Wet benches for cleaning and etching wafers circulate hydrofluoric acid, sulphuric acid, hydrogen peroxide and ammonia through filters and back to the bath. Metal or rubber in the liquid spoils the wafers, and a leak into the air lines spoils the bench. Bench builders need an air-driven bellows pump that bolts to the deck and runs from the air already there.

The bench supplies the regulator, a 5/2 valve with two switched air lines, a flow control in one of them, a pulsation damper and a controller with 24 V inputs. Ambient air is 0 to 40 °C and carries acid fumes. The outlet may be shut while the air is on.

The maker has a general machine shop. Its outside suppliers cover castings, forgings, extrusions, sheet work, plastics and rubber moulding, springs, sintered parts, coatings and standard hardware.

| Target | Limit |
|---|---|
| Flow, water, 0.5 MPa air | at least 18 L/min against 0.3 MPa |
| Stroke rate at that flow | at most 120 a minute |
| Delivery pressure, 0.5 MPa air | at least 0.4 MPa |
| Suction lift, sulphuric acid (1.84 kg/L), 0.2 MPa air | at least 1 m |
| Liquid temperature | 15 to 90 °C |
| Metal or rubber wetted in normal running | none |
| Split bellows | signalled before liquid enters an air line |
| Room, without tubes and leads | 270 × 240 mm, 360 mm high |
| Mass | at most 13 kg |
| Deck bolts | four M8 on 123 × 70 mm |
| Liquid tubes; air tubes | flared PFA, 19 × 16; 12 × 10 mm |
| Any breathing port | takes an R1/4 stud |
| Volume | 600 a year |

**Design reasoning**

**What one stroke must do**

At 120 strokes a minute, 18 L/min needs 150 mL a stroke. I take a bellows 124 mm outside and 100 mm inside. Its effective area is π × 56² = 9852 mm², so 18 mm of stroke sweeps 177 mL, and 18 L/min takes 102 strokes a minute.

A slimmer bellows of 80 mm effective diameter would need 30 mm of stroke. With the same movement in each leaf, its folds would grow from 78 to about 130 mm long. The pump, 357 mm high as laid out here, would then pass the 360 mm limit.

**One bellows or two**

Two bellows working in turn would give a steadier flow. Each would still need 75 mL a stroke, with its own end clamp, flange seal and pair of valves. That doubles the wetted wear parts to smooth a flow that the bench's damper already smooths. I use one bellows.

**Drawing the bellows open again**

Air round the bellows delivers the liquid, but something else must pull it open. At the end of suction the pull is 177 N for 1 m of sulphuric acid (0.018 MPa × 9852 mm²), 288 N for the bellows (about 32 N/mm × 9 mm) and about 100 N for the seals, 565 N in all.

A return spring would have to be overcome on every delivery stroke. At 0.4 MPa, delivery needs 3941 N for the liquid and 288 N for the bellows. Even with no seals to drag, the spring adds at least 465 N, which makes 4694 N of the 4926 N that the air gives. The 232 N left must also cover the spring's own rise over 18 mm and the flow losses. The spring loses.

An air piston costs delivery only the drag of its seals and the push lost on the rod's area: at 0.4 MPa it needs 3941 + 388 = 4329 N, and the air gives 0.5 × (9852 − 113) = 4869 N. An 80 mm piston on a 12 mm rod pulls 983 N at 0.2 MPa. A 60 mm piston would pull 543 N, which is too little.

**Which way up**

With the head down, the chamber could be stroked empty in place, but gas would collect at the closed end, far from the valves. I put the head on top. The discharge valve's mouth is then flush with the chamber's broad upper face, and a leak runs down to the far end of the air chamber.

There the return cylinder has a 112 mm nose inside the 128 mm bore, which leaves a gutter 8 mm wide. The leak probe's centre is 6 mm above the gutter's floor and the drive air's mouth is 11 mm above it, so about 18 mL reaches the probe and about 33 mL the mouth.

**A bellows to bear the air**

The bellows is turned from PTFE, with 13 folds. Its leaves are 1.5 mm thick over a free span of 8 mm. With 0.5 MPa across them and no liquid inside, bending gives 0.5 × 8² / (2 × 1.5²) = 7.1 MPa. Cold PTFE yields at about 10 to 12 MPa. A 1 mm leaf would see 16 MPa.

The stroke flexes the leaves as well. At its ends the 288 N adds about 3 × 288 × 8 / (π × 112 × 1.5²) = 8.7 MPa, which makes 15.8 MPa with full air on dry folds, past yield. The leaves' thickness, span and number must be worked out again for both loads, and their life in strokes tested.

While liquid is being moved it backs the folds, and the difference is only about 0.04 MPa (388 N / 9852 mm²).

**Seals and valves without rubber**

The bellows' tongue is 0.1 mm tight on the diameter at both flanks of a groove in the PTFE head. Each PFA liquid fitting has a lip that seals the same way. FKM O-rings sit behind these three joints and stay dry unless a joint weeps.

Both check valves use the same PFA poppet, with a 90° cone on a 15 mm throat. A lift of 5 mm opens about π × 15 × 5 × sin 45° = 167 mm², close to the throat's 177 mm². The springs are cut from PCTFE, so no metal coil is needed. The suction valve's case stands inside the bellows; at the stop the bellows' end is still 17 mm away from it.

**Stroke ends**

Inductive sensors reverse the air at 9 mm either side of mid-stroke. They read the rim of the drive plate and clamp rings, which are stainless 430, a magnetic grade that such sensors read from farther off than 304. The gap is 1.5 mm and the sensors' range is 4 mm.

If a sensor fails, the piston stops 2 mm further on, against the top plate or the flange of the PEEK rod bush. At the bush the rod carries up to 4869 N through its 6.3 mm thread relief, or 156 MPa. The rod is 17-4PH, which yields far above that.

**Holding a stack that creeps**

Base plate, head, cylinder, return cylinder and top plate are clamped by four M8 rods. Air at 0.5 MPa on the 135 mm seal diameter parts them with 7.2 kN. The head's 44 mm of PTFE grows about 0.4 mm over 75 K (44 × 1.2 × 10⁻⁴ × 75), and it creeps. Plain nuts would lose their load, so each nut sits on a stack of disc springs. These give about 2.5 kN a rod, 10 kN in all, an estimate still to be tested.

The housings are coated 6061 aluminium. In stainless steel at the same size the cylinder alone would add 3.8 kg (726 cm³ × 5.2 g/cm³) and take the pump past 13 kg.

**Making 600 a year**

- Plates and feet are milled from aluminium, and the centre plate from PVC. Their steps are open to the cutter.
- Head, cylinders, bellows, valve bodies, springs, piston, piston rod, tie rods, bush, drive plate, vent cap and fitting bodies are turned, then drilled or milled where needed. The head's passages are straight and cross each other, so drills reach them all.
- Clamp half rings are laser cut at one thickness, then drilled and tapped.
- Poppets, union nuts and nut caps are injection moulded, with draft and fairly even walls. The screw plugs are moulded in FKM.
- Rod sleeves are sawn from PVC tube.

O-rings, screws, nuts, washers, disc springs, dowels, circlip, guide ring, thread inserts, sensors and probe are bought.

**Building it up from the head**

1. Press the dowels into the base plate and lay the head on them. Fit poppets and springs, then screw in the valve seat and case.
2. Put the half rings into the bellows' neck, and add drive plate and rod. Press the tongue into the head and lower the cylinder over it.
3. Lower the return cylinder with its bush over the rod. Fit the piston and its nut.
4. Add sleeves, the top plate with its feet, and the tie rods. Tighten crosswise until each spring stack is 6.5 mm high, and again after the PTFE has settled.
5. Fit vent cap, centre plate, plugs and nut caps, then the fittings, sensors and probe.

**Check against the brief**

| Target | Verdict |
|---|---|
| 18 L/min against 0.3 MPa | to be tested; by swept volume, 20 L/min takes 113 strokes a minute |
| 120 strokes a minute | to be tested; 102 by swept volume, which allows 15% of slip |
| 0.4 MPa delivery | to be tested; by sum 4329 N needed at the end of the stroke, 4869 N there |
| 1 m lift at 0.2 MPa | to be tested; by sum 565 N needed, 983 N there |
| 15 to 90 °C | to be tested, with the limit on stalling below |
| No metal or rubber wetted | to be tested; the wetted pieces are PTFE, PFA and PCTFE, but the press joints must keep the O-rings dry |
| Leak signalled first | to be tested; the probe sits 5 mm below the air's mouth |
| 270 × 240 × 360 mm | met; 242 × 216 × 357 mm |
| 13 kg | met; about 12.1 kg |
| M8 on 123 × 70 mm | met; thread inserts in the feet |
| Tubes 19 × 16 and 12 × 10 mm | met; flare unions |
| R1/4 breathing ports | met; two Rp1/4 ports, 40 mm clear of a flat deck (357 − 317) |
| 600 a year | not shown; the processes suit about 12 pumps a week, but the shop's machine hours have to be added up |
| Outlet shut, air on | to be tested; the pump stalls with about 0.5 MPa in the liquid, which backs the folds, until the time limit below puts it on the return line; once the outlet is open, it has to be restarted, which the bench builders have yet to agree to |
| Acid fumes, 0 to 40 °C | to be tested; coated aluminium, stainless steel and plastics outside, with bronze thread inserts in the feet |

**What I accept**

- A hot pump must not stand stalled and dry on full air: PTFE yields near 4 MPa at 100 °C, and the leaves would see 7.1 MPa. So the pump's instructions have the air valve rest on the return line. The controller switches to it, and stays there until restarted, when a delivery stroke lasts twice as long as a whole stroke at the bench's flow, which is 1.2 s at 18 L/min (2 × 60 / 102); how long hot, dry folds bear full air has to be tested, but the sum already has them yield, so the new leaves must suit this load too.
- The clamp load falls as the PTFE settles, to an estimated 7.7 kN after 0.5 mm of set. That is close to the 7.2 kN of air, hence the second tightening. How far the PTFE sets after that has to be measured; if the load can fall as low again, the spring stacks need more pairs.
- The ring round the head's tower and the two folds beside it lie above the discharge mouth and can keep about 16 mL of gas. Squeezed to a quarter at 0.3 MPa, it takes 12 mL, or 7%, from a stroke, nearly half of the slip allowed. If the flow then falls short, the tower must be shorter.
- The pump doesn't drain in place. It is turned over and stroked empty before service. That could spill acid on the fitter, so the chamber needs a drain that empties it in place, before a union is opened: a PFA tube from the head down to where the closed end stops on delivery, since a hole in that end would open into the air chamber. That need is missed: how the tube seals and shuts without rubber, and how gas gets in behind the liquid, has to be worked out. What stays behind has to be measured.
- The feet are 80 mm high, which costs about 0.6 kg over feet of 44 mm. Those would hold the breathing ports only 4 mm clear of a flat deck, and an R1/4 elbow needs about 30 mm; these leave 40 mm. The elbow goes in before the pump is bolted down, and its tube leaves between the feet.

**Open points**

- how long hot, dry folds bear full air: holds up release
- emptying in place: holds up release; the model that follows has no drain
- leaves for air and flexing together, and their life: holds up release
- clamp load after the second tightening: holds up release

design.py (build123d, millimetres) builds the pieces and their assembly, and ends with product, the parts list, where each made piece names the folder of its shop programs. Its other words: bodies: what moves as one, the first standing still; joins: how the copies of a body hold; joints: a tree, each at 0 in the pose drawn; holds_by: the pair that keeps a setting, or hand, or load; flexible: thin and springy; stops: copies that meet at the end of a range; springs: their two ends; order: each copy with the way it comes from, and how far; show: about six seconds of the product at work; yearly: how many are made in a year; spec: the ratings, loads, sizes and flows of such a product; harnesses: wires and cables with their ends, holds and runs, cut to length. Part 1 of 2:

FILE: design.py
"""Air-driven PTFE bellows pump, 20 L/min: air round the bellows delivers, a piston draws it open again."""
from collections import namedtuple
from math import cos, pi, radians, sin, tan

from build123d import *


Thread = namedtuple("Thread", "d pitch drill flank", defaults=[60])
M4, M5, M6, M8 = Thread(4, 0.7, 3.3), Thread(5, 0.8, 4.2), Thread(6, 1, 5), Thread(8, 1.25, 6.8)
M8_FINE, M12_FINE, M8_INSERT = Thread(8, 1, 7), Thread(12, 1, 11), Thread(9.6, 1.25, 8.4)
M18, M27, M36 = Thread(18, 1.5, 16.5), Thread(27, 2, 25), Thread(36, 1.5, 34.5)
PIPE_1_4, PIPE_3_8, PIPE_3_4 = Thread(13.16, 1.337, 11.5, 55), Thread(16.66, 1.337, 15, 55), Thread(26.44, 1.814, 24.5, 55)  # ISO 228
TIGHT, PLAY, ROOM, HOT_ROOM = 0.1, 0.1, 0.4, 1.2  # on the diameter: a press, a slip and a loose fit, and PTFE in aluminium
EDGE, CHAMFER = 0.5, 1
RELIEF_W, LEAD_IN = 3, 2  # behind a thread; where a seal enters
DRAFT = 0.6  # degrees
TAPER = 2 * tan(radians(DRAFT))  # loss of diameter over a millimetre of a moulding

# Plates, feet and tie rods
PLATE_W, PLATE_CORNER, BASE_T, TOP_T = 160, 5, 12, 20
RAIL_W, RAIL_H, FOOT_L, INSERT_Y = 37, 10, 88, 35
FOOT_X, WEB_T = (PLATE_W - RAIL_W) / 2, TOP_T - RAIL_H
FOOT_H = 80  # leaves 40 under the breathing ports, for an R1/4 elbow on a flat deck
REGISTER_H, NUT_WAY_D, INSERT_L, FOOT_TAP = 3, 25, 12, 14.5
FOOT_SCREW_X, FOOT_SCREW_Y, FOOT_SCREW_HOLE, FOOT_CBORE_D, FOOT_CBORE_H = 73.5, 38, 6.6, 11, 6.5
DOWEL_D, DOWEL_L, DOWEL_X, DOWEL_HOLE_H = 5, 12, 20, 7
TIE_PITCH, SLEEVE_D, SLEEVE_WALL = 124, 15, 3
TIE_HOLE, TIE_PROUD, TIE_THREAD, SLEEVE_PLAY = 9, 32, 32, 0.8
# A stack of disc springs under each nut, 7.5 high when free: 2.5 kN a rod, and 2 mm a rod to follow the PTFE's growth and creep
DISC_D, DISC_BORE, DISC_T, DISC_PAIRS, DISC_H = 18, 8.2, 1, 3, 6.5
CAP_D, CAP_H, CAP_SHOULDER, CAP_TIP_D = 25, 36, 28, 16
CAP_WALL, CAP_ROOF, CAP_BOSS_D, CAP_BOSS_Z = 2, 4, 12, 16

# Head and cylinder
HEAD_D, HEAD_T, PORT_Z, CYL_D = 156, 44, 20, 154
CYL_L, CYL_BORE, PORT_FACE, PASSAGE, GALLERY_L = 126, 128, 76, 16, 64
SEAL_W, SEAL_H = 3.5, 1.9  # grooves for 2.5 cord, which lies against their outer wall
GROOVE_W, GROOVE_H = 2.8, 1.5  # grooves for 2 cord
PORT_SEAL_W, PORT_SEAL_H = 1.8, 1.2  # seats for 1.5 cord
SEAL_D = CYL_BORE + 2 * SEAL_W

# Bellows, at its free length in mid-stroke, and what holds its ends
STROKE, OVERRUN = 18, 2  # between the sensors; on to each stop
BELLOWS_D, BELLOWS_BORE, FOLDS, LEAF, GAP, CREST = 124, 100, 13, 1.5, 1.5, 2
FLANGE_D, FLANGE_T, FOLDS_FROM, TONGUE_D, TONGUE_H = 146, 5, 7, 112, 3.5
END_T, NECK_D, RING_T, RIM_D, RIM_T, STUD_ROOM_H = 4, 94, 4, 106, 6, 2
TOWER_D, TOWER_TOP = 97, 60
DRIVE_D, DRIVE_T, HUB_D, HUB_H = 125, 12, 32, 4
CLAMP_PCD, CLAMP_SCREWS, CLAMP_HOLE, CLAMP_CBORE_D, CLAMP_CBORE_H = 114, 6, 4.5, 8, 4
SQUEEZE = 0.1  # the cylinder presses the flange's edge this far before the head's rim closes; drawn unpressed
REACH = STROKE / 2 + OVERRUN
FOLD_PITCH, FOLD_DEPTH = 2 * (LEAF + GAP), (BELLOWS_D - BELLOWS_BORE) / 2 - CREST
FOLDS_TO = FOLDS_FROM + FOLDS * FOLD_PITCH
FOLD_CUTS = [FOLDS_FROM + (GAP + i * FOLD_PITCH) / 2 for i in range(2 * FOLDS + 1)]  # from outside and inside in turn
NECK_Z = FOLDS_TO + END_T
BELLOWS_L = NECK_Z + RING_T + RIM_T
FLANGE_FLOOR = HEAD_T - FLANGE_T
SPIGOT_D, SPIGOT_TOP = BELLOWS_BORE + TIGHT, FLANGE_FLOOR + FOLDS_FROM
TOWER_FOOT = SPIGOT_TOP + (SPIGOT_D - TOWER_D) / 2

# Check valves
VALVE_Y, VALVE_FLOOR, VALVE_TAP, THROAT_D, SEAT_D, LIFT = 20.5, 38, 19.5, 15, 17, 5
CASE_D, CASE_L, CASE_BORE, CASE_DEPTH, CASE_FLATS, CASE_HEX_L, CASE_THREAD = 34, 58, 28, 48, 30, 6, (5, 24)
SEAT_DEPTH, PIN_PCD, PIN_HOLE_D, PIN_HOLE_H = 16, 25, 4, 3.5
POPPET_D, POPPET_TIP_D, POPPET_T, POPPET_WALL, RIB_W = 20, 12, 4, 3, 4
SPRING_D, SPRING_BORE, SPRING_SEAT, SPRING_TURNS, SPRING_PITCH, SPRING_SLOT = 22, 18, 15, 3, 9, 3.5
SPRING_PRELOAD = 1.8  # drawn at its free length, reaching half of this into each seat
POPPET_L, SEAT_L = CASE_DEPTH - LIFT, TOWER_TOP - VALVE_FLOOR
SPRING_L = CASE_DEPTH - SPRING_SEAT + SPRING_PRELOAD
WELL_FLOOR = VALVE_FLOOR + SEAT_DEPTH - CASE_DEPTH

# Return cylinder; its two ports lead to the bellows and under the piston
AIR_Z, AIR_ANGLES = 15, (170, 190)
NOSE_D, NOSE_H, HUB_ROOM_D, BUSH_WALL = 112, 14, 36, 7
RISER_D, RISER_R, FEED_D, DUCT_D, DUCT_L, DUCT_SLOPE = 11, 48.5, 10, 6, 44, 21
PISTON_D, PISTON_H, PISTON_ROOM, PISTON_ROOT, PISTON_GROOVE, PISTON_SEAL_Z = 80, 12, 0.6, 74.8, 3.8, 8
BAND_W, BAND_T, BAND_Z, RING_GAP = 2.5, 1.5, 2, 3
ROD_D, ROD_PLAY, ROD_NECK_L, ROD_PROUD, ROD_FLATS, ROD_FLATS_L = 12, 0.08, 2, 15, 5.5, 5
BUSH_D, BUSH_L, BUSH_FLANGE_D, BUSH_FLANGE_T, BUSH_SEAL_Z, ROD_SEAL_D = 24, 12, 34, 2, 6, 15.3
CLIP_D, CLIP_BORE, CLIP_T, CLIP_GROOVE = 29, 22.9, 1.2, 1.3  # DIN 471
CLIP_Z = BUSH_L - BUSH_FLANGE_T - BUSH_WALL - CLIP_GROOVE
BAND_ROOT = PISTON_D - PLAY - 2 * BAND_T
RETURN_L = BUSH_FLANGE_T + 2 * REACH + PISTON_H + REGISTER_H

# Vent cap and centre plate
BOSS_D, BOSS_H, BOSS_PORT_X, DIMPLE_D, DIMPLE_Y = 50, 50, 12, 2.5, 2.5
CENTRE_W, CENTRE_H, CENTRE_CORNER, CENTRE_PITCH, PLUG_D = 67, 26, 3.5, 51, 10.5
PLUG_H, PLUG_WALL, PLUG_GRIP, CENTRE_HOLE, CENTRE_CBORE_H, CENTRE_TAP = 4, 1.5, 0.7, 5.5, 10, 9.5
COLLAR_D, COLLAR_H, BOSS_BORE, CEILING, BOSS_TAP, BOSS_PORT_H, VENT_D = 59, 8, 36, 30, 14.5, 17, 8
COLLAR_PROUD = 0.3  # the centre plate bears on the collar alone
COLLAR_SEAL_D = 44  # its O-ring keeps fumes and rinse water from the piston

# Flare unions: for PFA tube 19 x 16 on the liquid side, 12 x 10 on the air side
Union = namedtuple("Union", "nut_d nut_l body_d body_l tube wall bore thread thread_l flats hex_d stud stud_l neck_l pilot_l lip_l")
LIQUID = Union(nut_d=33.5, nut_l=30, body_d=28, body_l=14,
               tube=19, wall=1.5, bore=PASSAGE, thread=M27, thread_l=19,
               flats=30, hex_d=33, stud=PIPE_3_4, stud_l=13, neck_l=2.5, pilot_l=5, lip_l=2.5)
AIR = Union(nut_d=23, nut_l=22, body_d=21.5, body_l=28,
            tube=12, wall=1, bore=9.5, thread=M18, thread_l=12,
            flats=22, hex_d=25, stud=PIPE_3_8, stud_l=9.5, neck_l=2, pilot_l=0.5, lip_l=0)
NUT_GAP, NUT_END, HEX_FROM, HEX_TO, SPOT_ROOM, PORT_TAP, AIR_TAP = 1, 3, 6, 13, 1, 15.3, 12
LIP_D, LIP_BORE = 21.8, 18.2  # the ring groove in each liquid port's floor, which grips the fitting's lip on both flanks
PORT_FLOOR = LIQUID.stud_l + LIQUID.pilot_l + PLAY
NUT_RIBS, NUT_RIB_D, NUT_GRIP_D = 36, 2.4, 24
NUT_FLATS, NUT_HEX_L, NUT_CORNER = 34, 8, 6

# Levels of the stack
Z_BASE = CAP_H
Z_HEAD = Z_BASE + BASE_T
Z_CYL = Z_HEAD + HEAD_T
Z_RETURN = Z_CYL + CYL_L
Z_TOP = Z_RETURN + RETURN_L
Z_WEB, Z_RAIL = Z_TOP + WEB_T, Z_TOP + TOP_T
Z_PORT, Z_VALVE, Z_WELL, Z_AIR = Z_HEAD + PORT_Z, Z_HEAD + VALVE_FLOOR, Z_HEAD + WELL_FLOOR, Z_RETURN + AIR_Z
Z_BELLOWS = Z_HEAD + FLANGE_FLOOR
Z_CLAMP = Z_BELLOWS + NECK_Z
Z_DRIVE = Z_CLAMP + RING_T
Z_ROD = Z_DRIVE + DRIVE_T + HUB_H
Z_BUSH, Z_PISTON, Z_CENTRE = Z_RETURN + BUSH_FLANGE_T - BUSH_L, Z_RETURN + BUSH_FLANGE_T + REACH, Z_WEB + COLLAR_PROUD
ROD_L, ROD_STUD = Z_PISTON - Z_ROD, DRIVE_T + HUB_H - RIM_T + CHAMFER
ROD_TIP, ROD_THREAD_FROM = ROD_L + PISTON_H + ROD_PROUD, ROD_L + PISTON_H - RELIEF_W
TIE_L = Z_RAIL - Z_BASE + 2 * TIE_PROUD
SLEEVE_L = Z_TOP - Z_HEAD - SLEEVE_PLAY

# Sensors: each is screwed home on its shoulder, over an O-ring on its plain neck, and then ends flush with the bore.
# The ferritic rim of drive plate and clamp rings reaches one at each end of the stroke; the probe looks into the gutter.
Sensor = namedtuple("Sensor", "stud flats hex_d angle heights")
SWITCH = Sensor(M12_FINE, 17, 19, 24, (Z_DRIVE + DRIVE_T + STROKE / 2 - Z_CYL, Z_CLAMP - STROKE / 2 - Z_CYL))
PROBE = Sensor(M8_FINE, 13, 14.5, -26, (CYL_L - 9,))
SENSOR_NECK_L, SENSOR_HEX_L, SENSOR_TAIL, SENSOR_STUD = 2, 6, 18, PORT_FACE - CYL_BORE / 2

ON, UNDER = (Align.CENTER, Align.CENTER, Align.MIN), (Align.CENTER, Align.CENTER, Align.MAX)


def corners(x, y):
    return [(x, y), (-x, y), (-x, -y), (x, -y)]


def polar(r, angle, *z):
    return (r * cos(radians(angle)), r * sin(radians(angle)), *z)


def radial(r, angle, z):
    """A place on a round wall, with its z axis pointing outward."""
    return Rot(0, 0, angle) * Pos(r, 0, z) * Rot(0, 90, 0)


TIES = corners(TIE_PITCH / 2, TIE_PITCH / 2)
CENTRE_SCREWS = corners(CENTRE_PITCH / 2, CENTRE_PITCH / 2)
DOWELS = [(-DOWEL_X, 0), (DOWEL_X, 0)]
PIN_HOLES = [polar(PIN_PCD / 2, angle) for angle in range(0, 360, 90)]
DUCT = radial(CYL_D / 2, AIR_ANGLES[1], AIR_Z) * Rot(0, -DUCT_SLOPE, 0)
FOOT_SCREWS = corners(FOOT_SCREW_X, FOOT_SCREW_Y)
FOOT_HOLES = [(FOOT_SCREW_X - FOOT_X, y) for y in (-FOOT_SCREW_Y, FOOT_SCREW_Y)]
CLAMP_HOLES = [polar(CLAMP_PCD / 2, (i + 0.5) * 360 / CLAMP_SCREWS) for i in range(CLAMP_SCREWS)]


def section(*points):
    """Half section of a round piece, from (diameter, z) points."""
    with BuildSketch(Plane.XZ) as half:
        Polygon(*[(d / 2, z) for d, z in points], align=None)
    return half.sketch


def recess(inner, outer, z, height):
    """Cuts a ring or, with inner 0, a bore about the axis."""
    revolve(section((inner, z), (outer, z), (outer, z + height), (inner, z + height)), Axis.Z, mode=Mode.SUBTRACT)


def hole(d, depth):
    Cylinder(d / 2, depth, align=UNDER, mode=Mode.SUBTRACT)


def drill_depth(thread, depth):
    return depth + 2 * thread.pitch


def tapped(thread, depth):
    hole(thread.d, depth)
    hole(thread.drill, drill_depth(thread, depth))


def seat_d(stud):
    return round(stud.d + 2 * PORT_SEAL_W, 1)


def port_seat(part):
    """Spot face and O-ring seat for a fitting or sensor whose shoulder lies at z = 0."""
    Cylinder((part.hex_d + SPOT_ROOM) / 2, HEX_FROM, align=ON, mode=Mode.SUBTRACT)
    hole(seat_d(part.stud), PORT_SEAL_H)


def flats(across, z, height, count=6):
    with Locations((0, 0, z)), PolarLocations(across, count, start_angle=90):
        Box(across, 2 * across, height, align=ON, mode=Mode.SUBTRACT)


def square(width, corner):
    with BuildSketch() as outline:
        Rectangle(width, width)
        chamfer(outline.vertices(), corner)
    return outline.sketch


def make_base_plate():
    with BuildPart() as p:
        extrude(square(PLATE_W, PLATE_CORNER), BASE_T)
        with Locations(*TIES):
            Hole(TIE_HOLE / 2)
        with Locations((0, 0, BASE_T)), Locations(*DOWELS):
            hole(DOWEL_D, DOWEL_L / 2)
            hole(DOWEL_D - 2 * PLAY, DOWEL_HOLE_H)
    return p.part


def make_top_plate():
    with BuildPart() as p:
        extrude(square(PLATE_W, PLATE_CORNER), TOP_T)
        Cylinder((PISTON_D - 2 * PLAY) / 2, REGISTER_H, align=UNDER)
        Hole(NUT_WAY_D / 2)
        with Locations((0, 0, WEB_T)):
            Box(PLATE_W - 2 * RAIL_W, PLATE_W, RAIL_H, align=ON, mode=Mode.SUBTRACT)
            with Locations(*CENTRE_SCREWS):
                tapped(M5, CENTRE_TAP)
        with Locations(*TIES):
            Hole(TIE_HOLE / 2)
        with Locations(Rot(180, 0, 0)), Locations(*FOOT_SCREWS):
            CounterBoreHole(FOOT_SCREW_HOLE / 2, FOOT_CBORE_D / 2, FOOT_CBORE_H)
    return p.part


def make_foot():
    """Takes two M8 mounting bolts in wire inserts."""
    with BuildPart() as p:
        Box(RAIL_W, FOOT_L, FOOT_H, align=ON)
        with Locations((0, INSERT_Y, FOOT_H), (0, -INSERT_Y, FOOT_H)):
            tapped(M8_INSERT, FOOT_TAP)
        with Locations(Rot(180, 0, 0)), Locations(*FOOT_HOLES):
            tapped(M6, FOOT_TAP)
    return p.part


def make_head():
    with BuildPart() as p:
        Cylinder(HEAD_D / 2, HEAD_T - SQUEEZE, align=ON)
        recess(0, FLANGE_D, FLANGE_FLOOR, FLANGE_T)
        recess(0, TONGUE_D - TIGHT, FLANGE_FLOOR, -TONGUE_H - PLAY)
        recess(CYL_BORE, SEAL_D, FLANGE_FLOOR, -SEAL_H)
        revolve(section((0, 0), (SPIGOT_D, 0), (SPIGOT_D, SPIGOT_TOP), (TOWER_D, TOWER_FOOT), (TOWER_D, TOWER_TOP), (0, TOWER_TOP)), Axis.Z)
        with Locations((0, -VALVE_Y, VALVE_FLOOR)):  # suction seat
            CounterSinkHole(THROAT_D / 2, SEAT_D / 2, VALVE_FLOOR - PORT_Z, 90)
        with Locations((0, VALVE_Y, VALVE_FLOOR)):  # the discharge poppet's well
            hole(CASE_BORE, VALVE_FLOOR - WELL_FLOOR)
        for side in (-1, 1):
            with Locations((0, side * VALVE_Y, TOWER_TOP)):
                hole(M36.d, VALVE_TAP)
                hole(M36.drill, SEAT_L)
            with Locations(radial(PORT_FACE, side * 90, PORT_Z)):
                port_seat(LIQUID)
                hole(LIQUID.stud.d, PORT_TAP)
                hole(LIQUID.stud.drill, PORT_FLOOR)
                with Locations((0, 0, -PORT_FLOOR)):
                    hole(LIP_D, LIQUID.lip_l)
                    Cylinder(LIP_BORE / 2, LIQUID.lip_l, align=UNDER)
                hole(PASSAGE, GALLERY_L)
        with Locations(Rot(180, 0, 0)), Locations(*DOWELS):
            hole(DOWEL_D + ROOM, DOWEL_HOLE_H)
    return p.part


def make_cylinder():
    with BuildPart() as p:
        Cylinder(CYL_D / 2, CYL_L, align=ON)
        Hole(CYL_BORE / 2)
        recess(0, SEAL_D, 0, SEAL_H)
        recess(0, SEAL_D, CYL_L, -SEAL_H)
        for s in (SWITCH, PROBE):
            with Locations(*[radial(PORT_FACE, s.angle, z) for z in s.heights]):
                port_seat(s)
                hole(s.stud.d, 2 * SENSOR_STUD)
    return p.part


def make_bellows():
    """The tongue under the flange is tight in the head's groove on both flanks, and seals the liquid whatever the tie rods' load.
    An O-ring under the flange backs it up, one above keeps the air in, and the flange's edge between them is open to the room."""
    with BuildPart() as p:
        Cylinder(BELLOWS_D / 2, FOLDS_TO, align=ON)
        Cylinder((RIM_D - ROOM) / 2, BELLOWS_L, align=ON)
        Cylinder((CYL_BORE - HOT_ROOM) / 2, FOLDS_FROM, align=ON)
        Cylinder((FLANGE_D - ROOM) / 2, FLANGE_T, align=ON)
        Cylinder(TONGUE_D / 2, TONGUE_H, align=UNDER)
        recess(0, BELLOWS_BORE, -TONGUE_H, TONGUE_H + FOLDS_TO)
        chamfer(p.edges().group_by(Axis.Z)[0], EDGE)
        recess(0, ROD_D, BELLOWS_L, -STUD_ROOM_H)  # clears the rod's tip
        recess(NECK_D, RIM_D, NECK_Z, RING_T)
        with BuildSketch(Plane.XZ), Locations(*[((BELLOWS_BORE if i % 2 else BELLOWS_D) / 2, z) for i, z in enumerate(FOLD_CUTS)]):
            SlotOverall(2 * FOLD_DEPTH, GAP)
        revolve(axis=Axis.Z, mode=Mode.SUBTRACT)
    return p.part


def make_clamp_ring():
    """One half; it goes into the bellows' neck from the side, and pulls under the rim on the suction stroke."""
    with BuildPart() as p:
        with BuildSketch():
            Circle(DRIVE_D / 2)
            Circle(NECK_D / 2 + ROOM, mode=Mode.SUBTRACT)
            split(bisect_by=Plane.ZX.offset(ROOM))
        extrude(amount=RING_T)
        with Locations(*CLAMP_HOLES):
            Hole(M4.d / 2)
    return p.part


def make_drive_plate():
    with BuildPart() as p:
        Cylinder(DRIVE_D / 2, DRIVE_T, align=ON)
        Cylinder(HUB_D / 2, DRIVE_T + HUB_H, align=ON)
        recess(0, RIM_D, 0, RIM_T)
        Hole(M8.d / 2)
        with Locations((0, 0, DRIVE_T)), Locations(*CLAMP_HOLES):
            CounterBoreHole(CLAMP_HOLE / 2, CLAMP_CBORE_D / 2, CLAMP_CBORE_H)
    return p.part


def valve_body(length, depth, thread_to):
    with BuildPart() as p:
        Cylinder(CASE_D / 2, length, align=ON)
        low, lead = CASE_THREAD[0], (M36.d - CASE_D) / 2
        revolve(section((CASE_D, low), (M36.d, low + lead), (M36.d, thread_to), (CASE_D, thread_to)), Axis.Z)
        recess(0, CASE_BORE, 0, depth)
        with Locations(Pos(0, 0, depth) * Rot(180, 0, 0)):
            CounterSinkHole(THROAT_D / 2, SEAT_D / 2, counter_sink_angle=90)
    return p.part


def make_valve_case():
    """Guides the suction poppet, which seats in the head."""
    body = valve_body(CASE_L, CASE_DEPTH, CASE_THREAD[1])
    with BuildPart() as p:
        add(body)
        flats(CASE_FLATS, CASE_L - CASE_HEX_L, CASE_HEX_L)
    return p.part


def make_valve_seat():
    """The discharge valve's mouth, flush with the head: in service it is the top of the chamber, so gas leaves first."""
    body = valve_body(SEAT_L, SEAT_DEPTH, SEAT_L)
    with BuildPart() as p:
        add(body)
        with Locations((0, 0, SEAT_L)), Locations(*PIN_HOLES):  # for a pin spanner
            hole(PIN_HOLE_D, PIN_HOLE_H)
    return p.part


def make_poppet():
    """A 90 degree cone with four guide ribs, which seat the spring and end the lift; z = 0 is the seat's rim."""
    guide, pocket, hollow = CASE_BORE - ROOM, SPRING_D + ROOM, POPPET_D - 2 * POPPET_WALL
    tip, rim = (POPPET_TIP_D - SEAT_D) / 2, (POPPET_D - SEAT_D) / 2
    with BuildPart() as p:
        revolve(section((0, tip), (POPPET_TIP_D, tip), (POPPET_D, rim), (POPPET_D, POPPET_T), (guide, POPPET_T),
                        (guide - TAPER * (POPPET_L - POPPET_T), POPPET_L), (pocket + TAPER * (POPPET_L - SPRING_SEAT), POPPET_L),
                        (pocket, SPRING_SEAT), (PASSAGE, SPRING_SEAT), (hollow, POPPET_T),
                        (POPPET_TIP_D - POPPET_WALL, tip + POPPET_WALL), (0, tip + POPPET_WALL)), Axis.Z)
        with BuildSketch(Plane.XY.offset(POPPET_T)), GridLocations(guide + RIB_W, guide + RIB_W, 2, 2):
            Rectangle(guide, guide)
        extrude(amount=POPPET_L, taper=-DRAFT, mode=Mode.SUBTRACT)
    return p.part


def make_valve_spring():
    """A coil of rectangular section, cut from a tube between two closed end rings."""
    radius = (SPRING_D + SPRING_BORE) / 4
    with BuildPart() as turn:
        with BuildLine():
            Helix(SPRING_PITCH, SPRING_PITCH, radius)
        with BuildSketch(Plane.XZ), Locations((radius, 0)):
            Rectangle(SPRING_D - SPRING_BORE, SPRING_SLOT)
        sweep(is_frenet=True)
    with BuildPart() as p:
        Cylinder(SPRING_D / 2, SPRING_L, align=ON, rotation=(0, 0, 90))
        Hole(SPRING_BORE / 2)
        for i in range(SPRING_TURNS):
            with Locations((0, 0, SPRING_L / 2 + (i - SPRING_TURNS / 2) * SPRING_PITCH)):
                add(turn.part, mode=Mode.SUBTRACT)
    return p.part


def make_piston_rod():
    """Drive plate and piston are drawn up to its two shoulders."""
    with BuildPart() as p:
        Cylinder((ROD_D - ROD_PLAY) / 2, ROD_L, align=ON)
        chamfer(p.edges().sort_by(Axis.Z)[-1], EDGE)
        with Locations((0, 0, -ROD_STUD)):
            Cylinder(M8.d / 2, ROD_STUD + ROD_TIP, align=ON)
        ends = p.edges().filter_by(GeomType.CIRCLE).sort_by(Axis.Z)
        chamfer([ends[0], ends[-1]], CHAMFER)
        recess(M8.drill - EDGE, M8.d, 0, -ROD_NECK_L)
        flats(ROD_FLATS, ROD_TIP - ROD_FLATS_L, ROD_FLATS_L, 2)  # a spanner holds the rod here while the piston's nut is worked
    return p.part


def make_piston():
    with BuildPart() as p:
        Cylinder((PISTON_D - PISTON_ROOM) / 2, PISTON_H, align=ON)
        chamfer(p.edges().sort_by(Axis.Z)[-1], EDGE)
        recess(BAND_ROOT, PISTON_D, BAND_Z, BAND_W + PLAY)
        recess(PISTON_ROOT, PISTON_D, PISTON_SEAL_Z - PISTON_GROOVE / 2, PISTON_GROOVE)
        Hole((M8.d + PLAY) / 2)
    return p.part


def make_rod_bush():
    """Its flange is the piston's stop at the end of the delivery stroke."""
    with BuildPart() as p:
        Cylinder((BUSH_D - PLAY) / 2, BUSH_L, align=ON)
        with Locations((0, 0, BUSH_L)):
            Cylinder(BUSH_FLANGE_D / 2, BUSH_FLANGE_T, align=UNDER)
        Hole(ROD_D / 2)
        chamfer(p.edges().group_by(Axis.Z)[0], EDGE)
        recess(CLIP_BORE, BUSH_D, CLIP_Z, CLIP_GROOVE)
        recess(BUSH_D - 2 * GROOVE_H, BUSH_D, BUSH_SEAL_Z - GROOVE_W / 2, GROOVE_W)
        recess(0, ROD_SEAL_D, BUSH_SEAL_Z - GROOVE_W / 2, GROOVE_W)
    return p.part


def make_return_cylinder():
    """Its nose shuts the air chamber. In service a leak gathers in the gutter round the nose, at the probe and below the air's mouth."""
    with BuildPart() as p:
        Cylinder(CYL_D / 2, RETURN_L, align=ON)
        Cylinder((CYL_BORE - 2 * PLAY) / 2, REGISTER_H, align=UNDER)
        Cylinder(NOSE_D / 2, NOSE_H, align=UNDER)
        revolve(section((0, RETURN_L), (PISTON_D + 2 * CHAMFER, RETURN_L), (PISTON_D, RETURN_L - LEAD_IN), (PISTON_D, 0), (0, 0)),
                Axis.Z, mode=Mode.SUBTRACT)
        CounterSinkHole(BUSH_D / 2, BUSH_D / 2 + CHAMFER, counter_sink_angle=90)
        recess(0, HUB_ROOM_D, -NOSE_H, NOSE_H - BUSH_WALL)
        with Locations(*[radial(PORT_FACE, a, AIR_Z) for a in AIR_ANGLES]):
            port_seat(AIR)
            tapped(AIR.stud, AIR_TAP)
        with Locations(radial(PORT_FACE, AIR_ANGLES[0], AIR_Z)):  # drive air
            hole(FEED_D, PORT_FACE - RISER_R)
        with Locations(polar(RISER_R, AIR_ANGLES[0], AIR_Z + RISER_D / 2)):
            hole(RISER_D, RETURN_L)
        with Locations(DUCT):  # return air
            hole(DUCT_D, DUCT_L)
    return p.part


def make_vent_cap():
    """Covers the rod's end, and lets the room behind the piston breathe."""
    with BuildPart() as p:
        Cylinder(BOSS_D / 2, BOSS_H, align=ON)
        chamfer(p.edges().sort_by(Axis.Z)[-1], CHAMFER)
        Cylinder(COLLAR_D / 2, COLLAR_H, align=ON)
        recess(0, BOSS_BORE, 0, CEILING)
        recess(0, COLLAR_SEAL_D, 0, GROOVE_H)
        with Locations((-BOSS_PORT_X, 0, BOSS_H), (BOSS_PORT_X, 0, BOSS_H)):
            hole(PIPE_1_4.d, BOSS_TAP)
            hole(PIPE_1_4.drill, BOSS_PORT_H)
            hole(VENT_D, BOSS_H - CEILING)
        with Locations((0, DIMPLE_Y, BOSS_H), (0, -DIMPLE_Y, BOSS_H)):
            hole(DIMPLE_D, EDGE)
    return p.part


def make_centre_plate():
    with BuildPart() as p:
        extrude(square(CENTRE_W, CENTRE_CORNER), CENTRE_H)
        Hole((BOSS_D + 2 * PLAY) / 2)
        recess(0, COLLAR_D + ROOM, 0, COLLAR_H - COLLAR_PROUD)
        with Locations((0, 0, CENTRE_H)), Locations(*CENTRE_SCREWS):
            CounterBoreHole(CENTRE_HOLE / 2, PLUG_D / 2, CENTRE_CBORE_H)
    return p.part


def make_screw_plug():
    with BuildPart() as p:
        Cylinder((PLUG_D + PLUG_GRIP) / 2, PLUG_H, align=ON)
        fillet(p.edges().sort_by(Axis.Z)[-1], EDGE)
        recess(0, PLUG_D - 2 * PLUG_WALL, 0, PLUG_H - PLUG_WALL)
    return p.part


def make_tie_rod():
    with BuildPart() as p:
        Cylinder(M8.d / 2, TIE_L, align=ON)
        chamfer(p.edges().filter_by(GeomType.CIRCLE), CHAMFER)
    return p.part


def tube(d, bore, length):
    with BuildPart() as p:
        Cylinder(d / 2, length, align=ON)
        Hole(bore / 2)
    return p.part


def make_rod_sleeve():
    return tube(SLEEVE_D, SLEEVE_D - 2 * SLEEVE_WALL, SLEEVE_L)


def make_nut_cap():
    shoulder_d, roof = CAP_D - TAPER * CAP_SHOULDER, CAP_H - CAP_ROOF
    with BuildPart() as p:
        revolve(section((0, 0), (CAP_D, 0), (shoulder_d, CAP_SHOULDER), (CAP_TIP_D, CAP_H), (0, CAP_H)), Axis.Z)
        revolve(section((0, 0), (CAP_D - 2 * CAP_WALL, 0), (shoulder_d - 2 * CAP_WALL, CAP_SHOULDER - EDGE), (CAP_TIP_D, roof),
                        (CAP_BOSS_D + TAPER * (roof - CAP_BOSS_Z), roof), (CAP_BOSS_D, CAP_BOSS_Z), (0, CAP_BOSS_Z)),
                Axis.Z, mode=Mode.SUBTRACT)
        fillet(p.edges().filter_by_position(Axis.Z, roof - PLAY, roof + PLAY), EDGE)
        recess(0, M8.d, 0, CAP_H - CAP_WALL)
    return p.part


def nose_end(u):
    """The nose stops one tube wall short of the nut's shoulder."""
    return u.body_l + NUT_GAP + u.nut_l - NUT_END - u.wall


def stud_end(u):
    return -u.stud_l - u.pilot_l - u.lip_l


def lip_outline(u, d, lead):
    """One flank of the sealing lip, from its tip."""
    return [(d + lead, stud_end(u)), (d, stud_end(u) + EDGE), (d, stud_end(u) + u.lip_l)] if u.lip_l else []


def stud_outline(u):
    pilot_d = u.stud.drill - EDGE
    return [*lip_outline(u, LIP_D + TIGHT, -EDGE), (pilot_d, -u.stud_l - u.pilot_l), (pilot_d, -u.stud_l),
            (u.stud.d, CHAMFER - u.stud_l), (u.stud.d, 0), (u.hex_d, 0)]


def socket_outline(u):
    return [*lip_outline(u, LIP_BORE - TIGHT, EDGE), (u.bore, -u.stud_l - u.pilot_l)]


def nose_outline(u):
    nose_d, tip, shoulder = u.tube + CHAMFER, nose_end(u), u.body_l + u.thread_l
    return [(nose_d - 2 * CHAMFER, tip), (nose_d, tip - CHAMFER), (nose_d, shoulder), (u.thread.drill - EDGE, shoulder),
            (u.thread.d, shoulder - CHAMFER), (u.thread.d, u.body_l), (u.body_d, u.body_l), (u.body_d, HEX_TO), (u.hex_d, HEX_TO)]


def fitting(u):
    """z = 0 is the shoulder behind the stud; the tube's flared end slips over the nose."""
    with BuildPart() as p:
        revolve(section(*socket_outline(u)[::-1], *stud_outline(u), *nose_outline(u)[::-1], (u.bore, nose_end(u))), Axis.Z)
        recess(u.stud.drill - EDGE, u.stud.d, 0, -u.neck_l)
        recess(u.thread.drill - EDGE, u.thread.d, u.body_l, RELIEF_W)
        flats(u.flats, HEX_FROM, HEX_TO - HEX_FROM)
    return p.part


def union_nut(u, ribs=0):
    with BuildPart() as p:
        Cone(u.nut_d / 2, (u.nut_d - TAPER * u.nut_l) / 2, u.nut_l, align=ON)
        fillet(p.edges().sort_by(Axis.Z)[-1], CHAMFER)
        if ribs:
            with BuildSketch() as grip:
                Circle(u.nut_d / 2)
                with PolarLocations((NUT_GRIP_D - NUT_RIB_D) / 2, ribs):
                    Circle(NUT_RIB_D / 2)
                fillet(grip.vertices().filter_by(lambda v: Vector(v).length < NUT_GRIP_D / 2 - PLAY), EDGE)
            extrude(amount=u.nut_l - CHAMFER - EDGE, taper=DRAFT)
        else:
            with BuildSketch() as grip:
                RegularPolygon(NUT_FLATS / 2, 6, major_radius=False)
                fillet(grip.vertices(), NUT_CORNER)
            extrude(amount=NUT_HEX_L, taper=DRAFT)
        recess(0, u.thread.d, 0, u.nut_l - NUT_END)
        fillet(p.edges().filter_by_position(Axis.Z, u.nut_l - NUT_END - PLAY, u.nut_l - NUT_END + PLAY), EDGE)
        Hole((u.tube + ROOM) / 2)
    return p.part


def make_liquid_fitting():
    return fitting(LIQUID)


def make_air_fitting():
    return fitting(AIR)


def make_liquid_nut():
    return union_nut(LIQUID)


def make_air_nut():
    return union_nut(AIR, NUT_RIBS)


def cap_screw(d, length, head_d, key):
    with BuildPart() as p:
        Cylinder(d / 2, length, align=UNDER)
        Cylinder(head_d / 2, d, align=ON)
        with BuildSketch(Plane.XY.offset(d)):
            RegularPolygon(key / 2, 6, major_radius=False)
        extrude(amount=-d / 2, mode=Mode.SUBTRACT)
    return p.part


def hex_nut(d, across, height):
    with BuildPart() as p:
        with BuildSketch():
            RegularPolygon(across / 2, 6, major_radius=False)
        extrude(amount=height)
        Hole(d / 2)
    return p.part


def spring_washer():
    """Nested pairs of discs that face each other in turn; drawn as one piece"""
    pitch, pair = DISC_H / DISC_PAIRS, 2 * DISC_T
    with BuildPart() as p:
        for i in range(DISC_PAIRS):
            low, high, land = (DISC_BORE, DISC_D, -CHAMFER) if i % 2 else (DISC_D, DISC_BORE, CHAMFER)
            cone = [(low, 0), (low, pair), (high + land, pitch), (high, pitch), (high, pitch - pair), (low - land, 0)]
            revolve(section(*[(d, z + i * pitch) for d, z in cone]), Axis.Z)
    return p.part


def split_ring(d, bore, height):
    with BuildPart() as p:
        Cylinder(d / 2, height, align=ON)
        Hole(bore / 2)
        with Locations((d / 2, 0)):
            Box(d, RING_GAP, height, align=ON, mode=Mode.SUBTRACT)
    return p.part


def dowel():
    with BuildPart() as p:
        Cylinder(DOWEL_D / 2, DOWEL_L, align=ON)
    return p.part


def o_ring(bore, cord):
    with BuildPart() as p:
        Torus((bore + cord) / 2, cord / 2)
    return p.part


def sensor(s):
    with BuildPart() as p:
        Cylinder(s.hex_d / 2, SENSOR_HEX_L, align=ON)
        flats(s.flats, CHAMFER, SENSOR_HEX_L)
        with Locations((0, 0, -SENSOR_STUD)):
            Cylinder(s.stud.d / 2, SENSOR_STUD + SENSOR_TAIL, align=ON)
    return p.part

if __name__ == "__main__":
    flip, halves = Rot(180, 0, 0), [Rot(0, 0, 0), Rot(0, 0, 180)]
    tie_ends = [Pos(x, y, Z_RAIL) for x, y in TIES] + [Pos(x, y, Z_BASE) * flip for x, y in TIES]
    liquid_ports = [radial(PORT_FACE, a, Z_PORT) for a in (-90, 90)]
    air_ports = [radial(PORT_FACE, a, Z_AIR) for a in AIR_ANGLES]
    switch_ports, probe_ports = ([radial(PORT_FACE, s.angle, Z_CYL + z) for z in s.heights] for s in (SWITCH, PROBE))
    in_seat = Pos(0, 0, -PORT_SEAL_H / 2)
    centre_seats = [Pos(x, y, Z_CENTRE + CENTRE_H - CENTRE_CBORE_H) for x, y in CENTRE_SCREWS]
    poppet, spring, cap, air_nut = make_poppet(), make_valve_spring(), make_nut_cap(), make_air_nut()
    washer, nut = spring_washer(), hex_nut(8, 13, 6.8)
    assembly = Compound(children=[
        Pos(0, 0, Z_BASE) * make_base_plate(),  # Base plate-1
        *[Pos(x, y, Z_HEAD - DOWEL_L / 2) * dowel() for x, y in DOWELS],  # Dowel
        Pos(0, 0, Z_HEAD) * make_head(),  # Head-1
        Pos(0, 0, Z_CYL) * make_cylinder(),  # Cylinder-1
        Pos(0, 0, Z_RETURN) * make_return_cylinder(),  # Return cylinder-1
        Pos(0, 0, Z_TOP) * make_top_plate(),  # Top plate-1
        *[Pos(0, 0, z) * o_ring(130, 2.5) for z in (Z_BELLOWS - SEAL_H / 2, Z_CYL + SEAL_H / 2, Z_RETURN - SEAL_H / 2)],  # Housing O-ring
        Pos(0, -VALVE_Y, Z_VALVE) * make_valve_case(),  # Valve case-1
        Pos(0, VALVE_Y, Z_VALVE) * make_valve_seat(),  # Valve seat-1
        Pos(0, -VALVE_Y, Z_VALVE) * poppet,  # Poppet-1
        Pos(0, VALVE_Y, Z_WELL + CASE_DEPTH) * flip * poppet,  # Poppet-2
        Pos(0, -VALVE_Y, Z_VALVE + SPRING_SEAT - SPRING_PRELOAD / 2) * spring,  # Valve spring-1
        Pos(0, VALVE_Y, Z_WELL - SPRING_PRELOAD / 2) * spring,  # Valve spring-2
        Pos(0, 0, Z_BELLOWS) * make_bellows(),  # Bellows-1
        *[Pos(0, 0, Z_CLAMP) * half * make_clamp_ring() for half in halves],  # Clamp ring
        Pos(0, 0, Z_DRIVE) * make_drive_plate(),  # Drive plate-1
        *[Pos(x, y, Z_DRIVE + DRIVE_T - CLAMP_CBORE_H) * cap_screw(4, 12, 7, 3) for x, y in CLAMP_HOLES],  # Clamp screw
        Pos(0, 0, Z_ROD) * make_piston_rod(),  # Piston rod-1
        Pos(0, 0, Z_BUSH) * make_rod_bush(),  # Rod bush-1
        Pos(0, 0, Z_BUSH + BUSH_SEAL_Z) * o_ring(21, 2),  # Bush O-ring-1
        Pos(0, 0, Z_BUSH + BUSH_SEAL_Z) * o_ring(11.5, 2),  # Rod O-ring-1
        Pos(0, 0, Z_BUSH + CLIP_Z + PLAY / 2) * split_ring(CLIP_D, CLIP_BORE, CLIP_T),  # Circlip-1
        Pos(0, 0, Z_PISTON) * make_piston(),  # Piston-1
        Pos(0, 0, Z_PISTON + PISTON_SEAL_Z) * o_ring(74.5, 3),  # Piston O-ring-1
        Pos(0, 0, Z_PISTON + BAND_Z) * split_ring(PISTON_D - PLAY, BAND_ROOT, BAND_W),  # Guide ring-1
        Pos(0, 0, Z_PISTON + PISTON_H) * tube(16, 8.4, 1.6),  # Piston washer-1
        Pos(0, 0, Z_PISTON + PISTON_H + 1.6) * nut,  # Piston nut-1
        Pos(0, 0, Z_WEB + GROOVE_H / 2) * o_ring(40, 2),  # Collar O-ring-1
        Pos(0, 0, Z_WEB) * make_vent_cap(),  # Vent cap-1
        Pos(0, 0, Z_CENTRE) * make_centre_plate(),  # Centre plate-1
        *[seat * tube(10, 5.3, 1) for seat in centre_seats],  # Centre washer
        *[seat * Pos(0, 0, 1) * cap_screw(5, 25, 8.5, 4) for seat in centre_seats],  # Centre screw
        *[seat * Pos(0, 0, CENTRE_CBORE_H - PLUG_H) * make_screw_plug() for seat in centre_seats],  # Screw plug
        *[half * Pos(FOOT_X, 0, Z_RAIL) * make_foot() for half in halves],  # Foot
        *[Pos(x, y, Z_TOP + FOOT_CBORE_H) * flip * cap_screw(6, 25, 10, 5) for x, y in FOOT_SCREWS],  # Foot screw
        *[Pos(x, y, Z_RAIL + FOOT_H - EDGE) * flip * tube(M8_INSERT.d, M8.d, INSERT_L) for x, y in corners(FOOT_X, INSERT_Y)],  # Thread insert
        *[Pos(x, y, Z_BASE - TIE_PROUD) * make_tie_rod() for x, y in TIES],  # Tie rod
        *[Pos(x, y, Z_HEAD) * make_rod_sleeve() for x, y in TIES],  # Rod sleeve
        *[end * washer for end in tie_ends],  # Tie washer
        *[end * Pos(0, 0, DISC_H) * nut for end in tie_ends],  # Tie nut
        *[end * cap for end in tie_ends],  # Nut cap
        *[port * in_seat * o_ring(27, 1.5) for port in liquid_ports],  # Port O-ring
        *[port * make_liquid_fitting() for port in liquid_ports],  # Liquid fitting
        *[port * Pos(0, 0, LIQUID.body_l + NUT_GAP) * make_liquid_nut() for port in liquid_ports],  # Liquid nut
        *[port * in_seat * o_ring(17, 1.5) for port in air_ports],  # Air O-ring
        *[port * make_air_fitting() for port in air_ports],  # Air fitting
        *[port * Pos(0, 0, AIR.body_l + NUT_GAP) * air_nut for port in air_ports],  # Air nut
        *[port * in_seat * o_ring(12, 1.5) for port in switch_ports],  # Sensor O-ring
        *[port * sensor(SWITCH) for port in switch_ports],  # Stroke sensor
        *[port * in_seat * o_ring(8, 1.5) for port in probe_ports],  # Probe O-ring
        *[port * sensor(PROBE) for port in probe_ports],  # Leak probe
    ])


def thread(size, start, end, male=False, at=(0, 0), place=Location()):
    ends = [list((place * Pos(*at, z)).position) for z in (start, end)]
    return {"male": male, "d": size.d, "pitch": size.pitch, "from": ends[0], "to": ends[1]}


def made(name, material, finish, *threads, **words):
    return {name: {"folder": name.lower().replace(" ", "_"), "material": material, "finish": finish, "threads": list(threads), **words}}


def fitting_threads(u):
    return thread(u.stud, -u.stud_l, -u.neck_l, True), thread(u.thread, u.body_l + u.thread_l, u.body_l + RELIEF_W, True)


def bought_sensor(name, s, grams):
    return {"bought": name, "finish": STEEL, "material": STAINLESS, "grams": grams, "threads": [thread(s.stud, -SENSOR_STUD, -SENSOR_NECK_L, True)]}


def copies(name, last, first=1):
    return [f"{name}-{i}" for i in range(first, last + 1)]


def put(names, way=(0, 0, 1), travel=60):
    return {"put": [names] if isinstance(names, str) else names, "from": list(way), "travel": travel}


CABLE_D = 3.5
HANK_ENDS, HANK_WAIST, HANK_SKEW = [((-50, 97), 15), ((-135, 72), 17)], (-102, 77), 8


def hank(*layers):
    """The spare cable, wound round two ends in turns that lie one on the other, a little askew, and drawn in at the waist."""
    (near, near_r), (far, far_r) = HANK_ENDS
    points = []
    for layer in layers:
        skew = Vector(polar(HANK_SKEW, 140 * layer))
        waist = Vector(HANK_WAIST) + skew / 2
        turn = [Vector(near) + polar(near_r, 110), waist + (0, 5), *[Vector(far) + skew + polar(far_r, a) for a in range(85, 305, 30)],
                waist - (0, 5), *[Vector(near) + polar(near_r, a) for a in range(-100, 100, 30)]]
        points += [[p.X, p.Y, CABLE_D * (layer + k / len(turn) + 0.6)] for k, p in enumerate(turn)]
    return points[:-6]


def sensor_lead(name, copy, angle, z, rod, tie_angle, tie_z, way, tips, colours, lengths):
    """A sensor's own cable: tied to a rod sleeve, laid along way, and stripped for the bench's controller."""
    x, y = (a + b for a, b in zip(TIES[rod - 1], polar((SLEEVE_D + CABLE_D) / 2 + PLAY, tie_angle)))
    strip, heading = way[-1], list((Vector(way[-1]) - Vector(way[-2])).normalized())
    cores = [(f"{name} {pole}", pole, tip, colour) for pole, tip, colour in zip(("plus", "minus"), tips, colours)]
    return {
        "name": name,
        "ends": {"sensor": {"on": copy, "by": "lead", "at": polar(PORT_FACE + SENSOR_TAIL, angle, Z_CYL + z), "out": polar(1, angle, 0)},
                 "strip": {"by": "strip", "at": strip, "along": heading},
                 **{pole: {"by": "open", "at": tip, "out": list((Vector(strip) - Vector(tip)).normalized())} for _, pole, tip, _ in cores}},
        "holds": {"tie": {"tie": f"Rod sleeve-{rod}", "at": [x, y, tie_z], "along": BELOW}},
        "runs": [["sensor", lengths[0], "tie"], {"via": ["tie", 0, *way[:-1], "strip"], "dressed": True},
                 ["strip", lengths[1], "plus"], ["strip", lengths[2], "minus"]],
        "cables": [{"kind": "2x0.14 dark grey cable", "d": CABLE_D, "from": "sensor", "to": "strip",
                    "cores": [[net, str(i), str(i), colour, 0.01] for i, (net, _, _, colour) in enumerate(cores, 1)]}],
        # These are the stripped ends of the cable's own cores
        "wires": [[net, f"strip.{i}", f"{pole}.1", f"AWG26 {colour}", 0.01] for i, (net, pole, _, colour) in enumerate(cores, 1)],
    }


ALUMINIUM, STAINLESS, FERRITIC = "aluminium 6061-T6", "stainless steel 304", "stainless steel 430"
GREEN, WHITE, MILKY, STEEL = "#1d6334 paint", "#f1f1ec plastic", "#cfd0d4 plastic", "stainless steel"
AIR_BAR, LEAST_AIR_BAR, LIQUID_BAR, SUCTION_BAR = 5, 2, 4.5, 0.18  # suction: 1 m of sulphuric acid
BELLOWS_AREA = pi * ((BELLOWS_D + BELLOWS_BORE) / 4) ** 2  # 177 mL a stroke, 20 L/min at 113 strokes a minute
ROD_AREA, PISTON_AREA = pi * ROD_D ** 2 / 4, pi * PISTON_D ** 2 / 4
BELLOWS_RATE, SEAL_DRAG = 32, 100  # N/mm, N
DRAG = BELLOWS_RATE * STROKE / 2 + SEAL_DRAG
BELOW = (0, 0, -1)
O_RINGS = {"Housing": "130x2.5", "Bush": "21x2", "Rod": "11.5x2", "Piston": "74.5x3", "Collar": "40x2",
           "Port": "27x1.5", "Air": "17x1.5", "Sensor": "12x1.5", "Probe": "8x1.5"}

product = {
    "name": "Air-driven PTFE bellows chemical pump",
    "yearly": 600,
    "pieces": {
        **made("Base plate", ALUMINIUM, GREEN),
        **made("Top plate", ALUMINIUM, GREEN),
        **made("Foot", ALUMINIUM, GREEN),
        **made("Cylinder", ALUMINIUM, GREEN,
               *[thread(s.stud, -PORT_SEAL_H, -SENSOR_STUD, place=radial(PORT_FACE, s.angle, z)) for s in (SWITCH, PROBE) for z in s.heights]),
        **made("Return cylinder", ALUMINIUM, GREEN, *[thread(AIR.stud, -PORT_SEAL_H, -AIR_TAP, place=radial(PORT_FACE, a, AIR_Z)) for a in AIR_ANGLES]),
        **made("Head", "PTFE", WHITE, *[thread(M36, TOWER_TOP, TOWER_TOP - VALVE_TAP, at=(0, y)) for y in (-VALVE_Y, VALVE_Y)],
               *[thread(LIQUID.stud, -PORT_SEAL_H, -PORT_TAP, place=radial(PORT_FACE, a, PORT_Z)) for a in (-90, 90)]),
        **made("Bellows", "PTFE", WHITE),
        **made("Valve case", "PTFE", WHITE, thread(M36, *CASE_THREAD, True)),
        **made("Valve seat", "PTFE", WHITE, thread(M36, CASE_THREAD[0], SEAT_L, True)),
        **made("Poppet", "PFA", MILKY),
        **made("Valve spring", "PCTFE", WHITE, flexible=True),
        **made("Clamp ring", FERRITIC, STEEL),
        **made("Drive plate", FERRITIC, STEEL, thread(M8, DRIVE_T + HUB_H, RIM_T)),
        **made("Piston rod", "stainless steel 17-4PH", STEEL,
               thread(M8, -ROD_STUD, -ROD_NECK_L, True), thread(M8, ROD_TIP, ROD_THREAD_FROM, True)),
        **made("Piston", ALUMINIUM, "aluminium"),
        **made("Rod bush", "PEEK", "#b9ab94 plastic"),
        **made("Vent cap", "PVDF", "#dfe5e2 plastic"),
        **made("Centre plate", "PVC", "#aab0ad plastic"),
        **made("Screw plug", "rubber FKM", "black rubber"),
        **made("Tie rod", STAINLESS, STEEL, thread(M8, 0, TIE_THREAD, True), thread(M8, TIE_L, TIE_L - TIE_THREAD, True)),
        **made("Rod sleeve", "PVC", "#85878a plastic"),
        **made("Nut cap", "PP", MILKY, thread(M8, CAP_BOSS_Z, CAP_H - CAP_WALL)),
        **made("Liquid fitting", "PFA", MILKY, *fitting_threads(LIQUID)),
        **made("Air fitting", "PFA", MILKY, *fitting_threads(AIR)),
        **made("Liquid nut", "PFA", MILKY, thread(LIQUID.thread, 0, LIQUID.nut_l - NUT_END)),
        **made("Air nut", "PFA", MILKY, thread(AIR.thread, 0, AIR.nut_l - NUT_END)),
        **{f"{name} O-ring": {"bought": f"ORING {size}", "material": "rubber FKM"} for name, size in O_RINGS.items()},
        "Clamp screw": {"bought": "ISO4762 M4x12", "finish": STEEL},
        "Centre screw": {"bought": "ISO4762 M5x25", "finish": STEEL},
        "Foot screw": {"bought": "ISO4762 M6x25", "finish": STEEL},
        "Centre washer": {"bought": "ISO7089 M5", "finish": STEEL},
        "Tie washer": {"bought": "disc springs DIN 2093 18 x 8.2 x 1, stack of 3 x 2", "material": "stainless spring steel 301", "finish": STEEL, "grams": 10},
        "Piston washer": {"bought": "ISO7089 M8", "finish": STEEL},
        "Tie nut": {"bought": "ISO4032 M8", "finish": STEEL},
        "Piston nut": {"bought": "ISO4032 M8", "finish": STEEL},
        "Dowel": {"bought": "ISO2338 5x12", "finish": STEEL},
        "Circlip": {"bought": "circlip DIN 471 24 x 1.2", "material": "stainless spring steel 301", "finish": STEEL, "grams": 2, "flexible": True},
        "Guide ring": {"bought": "split piston guide ring 80 x 77 x 2.5", "material": "PTFE", "finish": "black plastic", "grams": 2, "flexible": True},
        "Thread insert": {"bought": "wire thread insert DIN 8140 M8 x 12", "material": "phosphor bronze", "finish": "bronze", "grams": 2,
                          "threads": [thread(M8_INSERT, 0, INSERT_L, True), thread(M8, 0, INSERT_L)]},
        "Stroke sensor": bought_sensor("inductive proximity sensor M12 x 1 with sealing shoulder, flush, range 4 mm, two-wire, 24 V 0.2 W, 10 bar, with cable",
                                       SWITCH, 30),
        "Leak probe": bought_sensor("two-electrode leak probe M8 x 1 with sealing shoulder, 24 V 0.1 W, 10 bar, with cable", PROBE, 15),
    },
    "bodies": {
        "frame": ["Base plate-1"],
        "drive": ["Drive plate-1", *copies("Clamp ring", 2), *copies("Clamp screw", CLAMP_SCREWS),
                  "Piston rod-1", "Piston-1", "Piston O-ring-1", "Guide ring-1", "Piston washer-1", "Piston nut-1"],
        "suction poppet": ["Poppet-1"],
        "discharge poppet": ["Poppet-2"],
    },
    # The rod's studs and all screws have a thread locker, which isn't listed
    "joins": [*[[part, "Head-1", "press"] for part in ("Bellows-1", *copies("Liquid fitting", 2))],
              ["Circlip-1", "Rod bush-1", "snap"], ["Guide ring-1", "Piston-1", "snap"],
              *[[pin, "Base plate-1", "press"] for pin in copies("Dowel", 2)], *[[plug, "Centre plate-1", "press"] for plug in copies("Screw plug", 4)]],
    "joints": [
        {"name": "stroke", "type": "slide", "on": "frame", "moves": "drive", "at": [0, 0, Z_RETURN], "axis": [0, 0, 1],
         "range": [-REACH, REACH], "holds_by": "load"},
        {"name": "suction", "type": "slide", "on": "frame", "moves": "suction poppet", "at": [0, -VALVE_Y, Z_VALVE + CASE_DEPTH / 2],
         "axis": [0, 0, 1], "range": [0, LIFT], "holds_by": "load"},
        {"name": "discharge", "type": "slide", "on": "frame", "moves": "discharge poppet", "at": [0, VALVE_Y, Z_WELL + CASE_DEPTH / 2],
         "axis": [0, 0, -1], "range": [0, LIFT], "holds_by": "load"},
    ],
    "stops": [
        {"joint": "stroke", "at": -REACH, "between": ["Piston-1", "Rod bush-1"]},
        {"joint": "stroke", "at": REACH, "between": ["Piston-1", "Top plate-1"]},
        {"joint": "suction", "at": 0, "between": ["Poppet-1", "Head-1"]},
        {"joint": "suction", "at": LIFT, "between": ["Poppet-1", "Valve case-1"]},
        {"joint": "discharge", "at": 0, "between": ["Poppet-2", "Valve seat-1"]},
        {"joint": "discharge", "at": LIFT, "between": ["Poppet-2", "Head-1"]},
    ],
    "springs": [
        # Only the folds between flange and end stretch
        {"copy": "Bellows-1", "from": ["frame", [0, 0, Z_BELLOWS]], "to": ["drive", [0, 0, Z_BELLOWS + BELLOWS_L]]},
        {"copy": "Valve spring-1", "from": ["frame", [0, -VALVE_Y, Z_VALVE + CASE_DEPTH]],
         "to": ["suction poppet", [0, -VALVE_Y, Z_VALVE + SPRING_SEAT]]},
        {"copy": "Valve spring-2", "from": ["frame", [0, VALVE_Y, Z_WELL]],
         "to": ["discharge poppet", [0, VALVE_Y, Z_WELL + CASE_DEPTH - SPRING_SEAT]]},
    ],
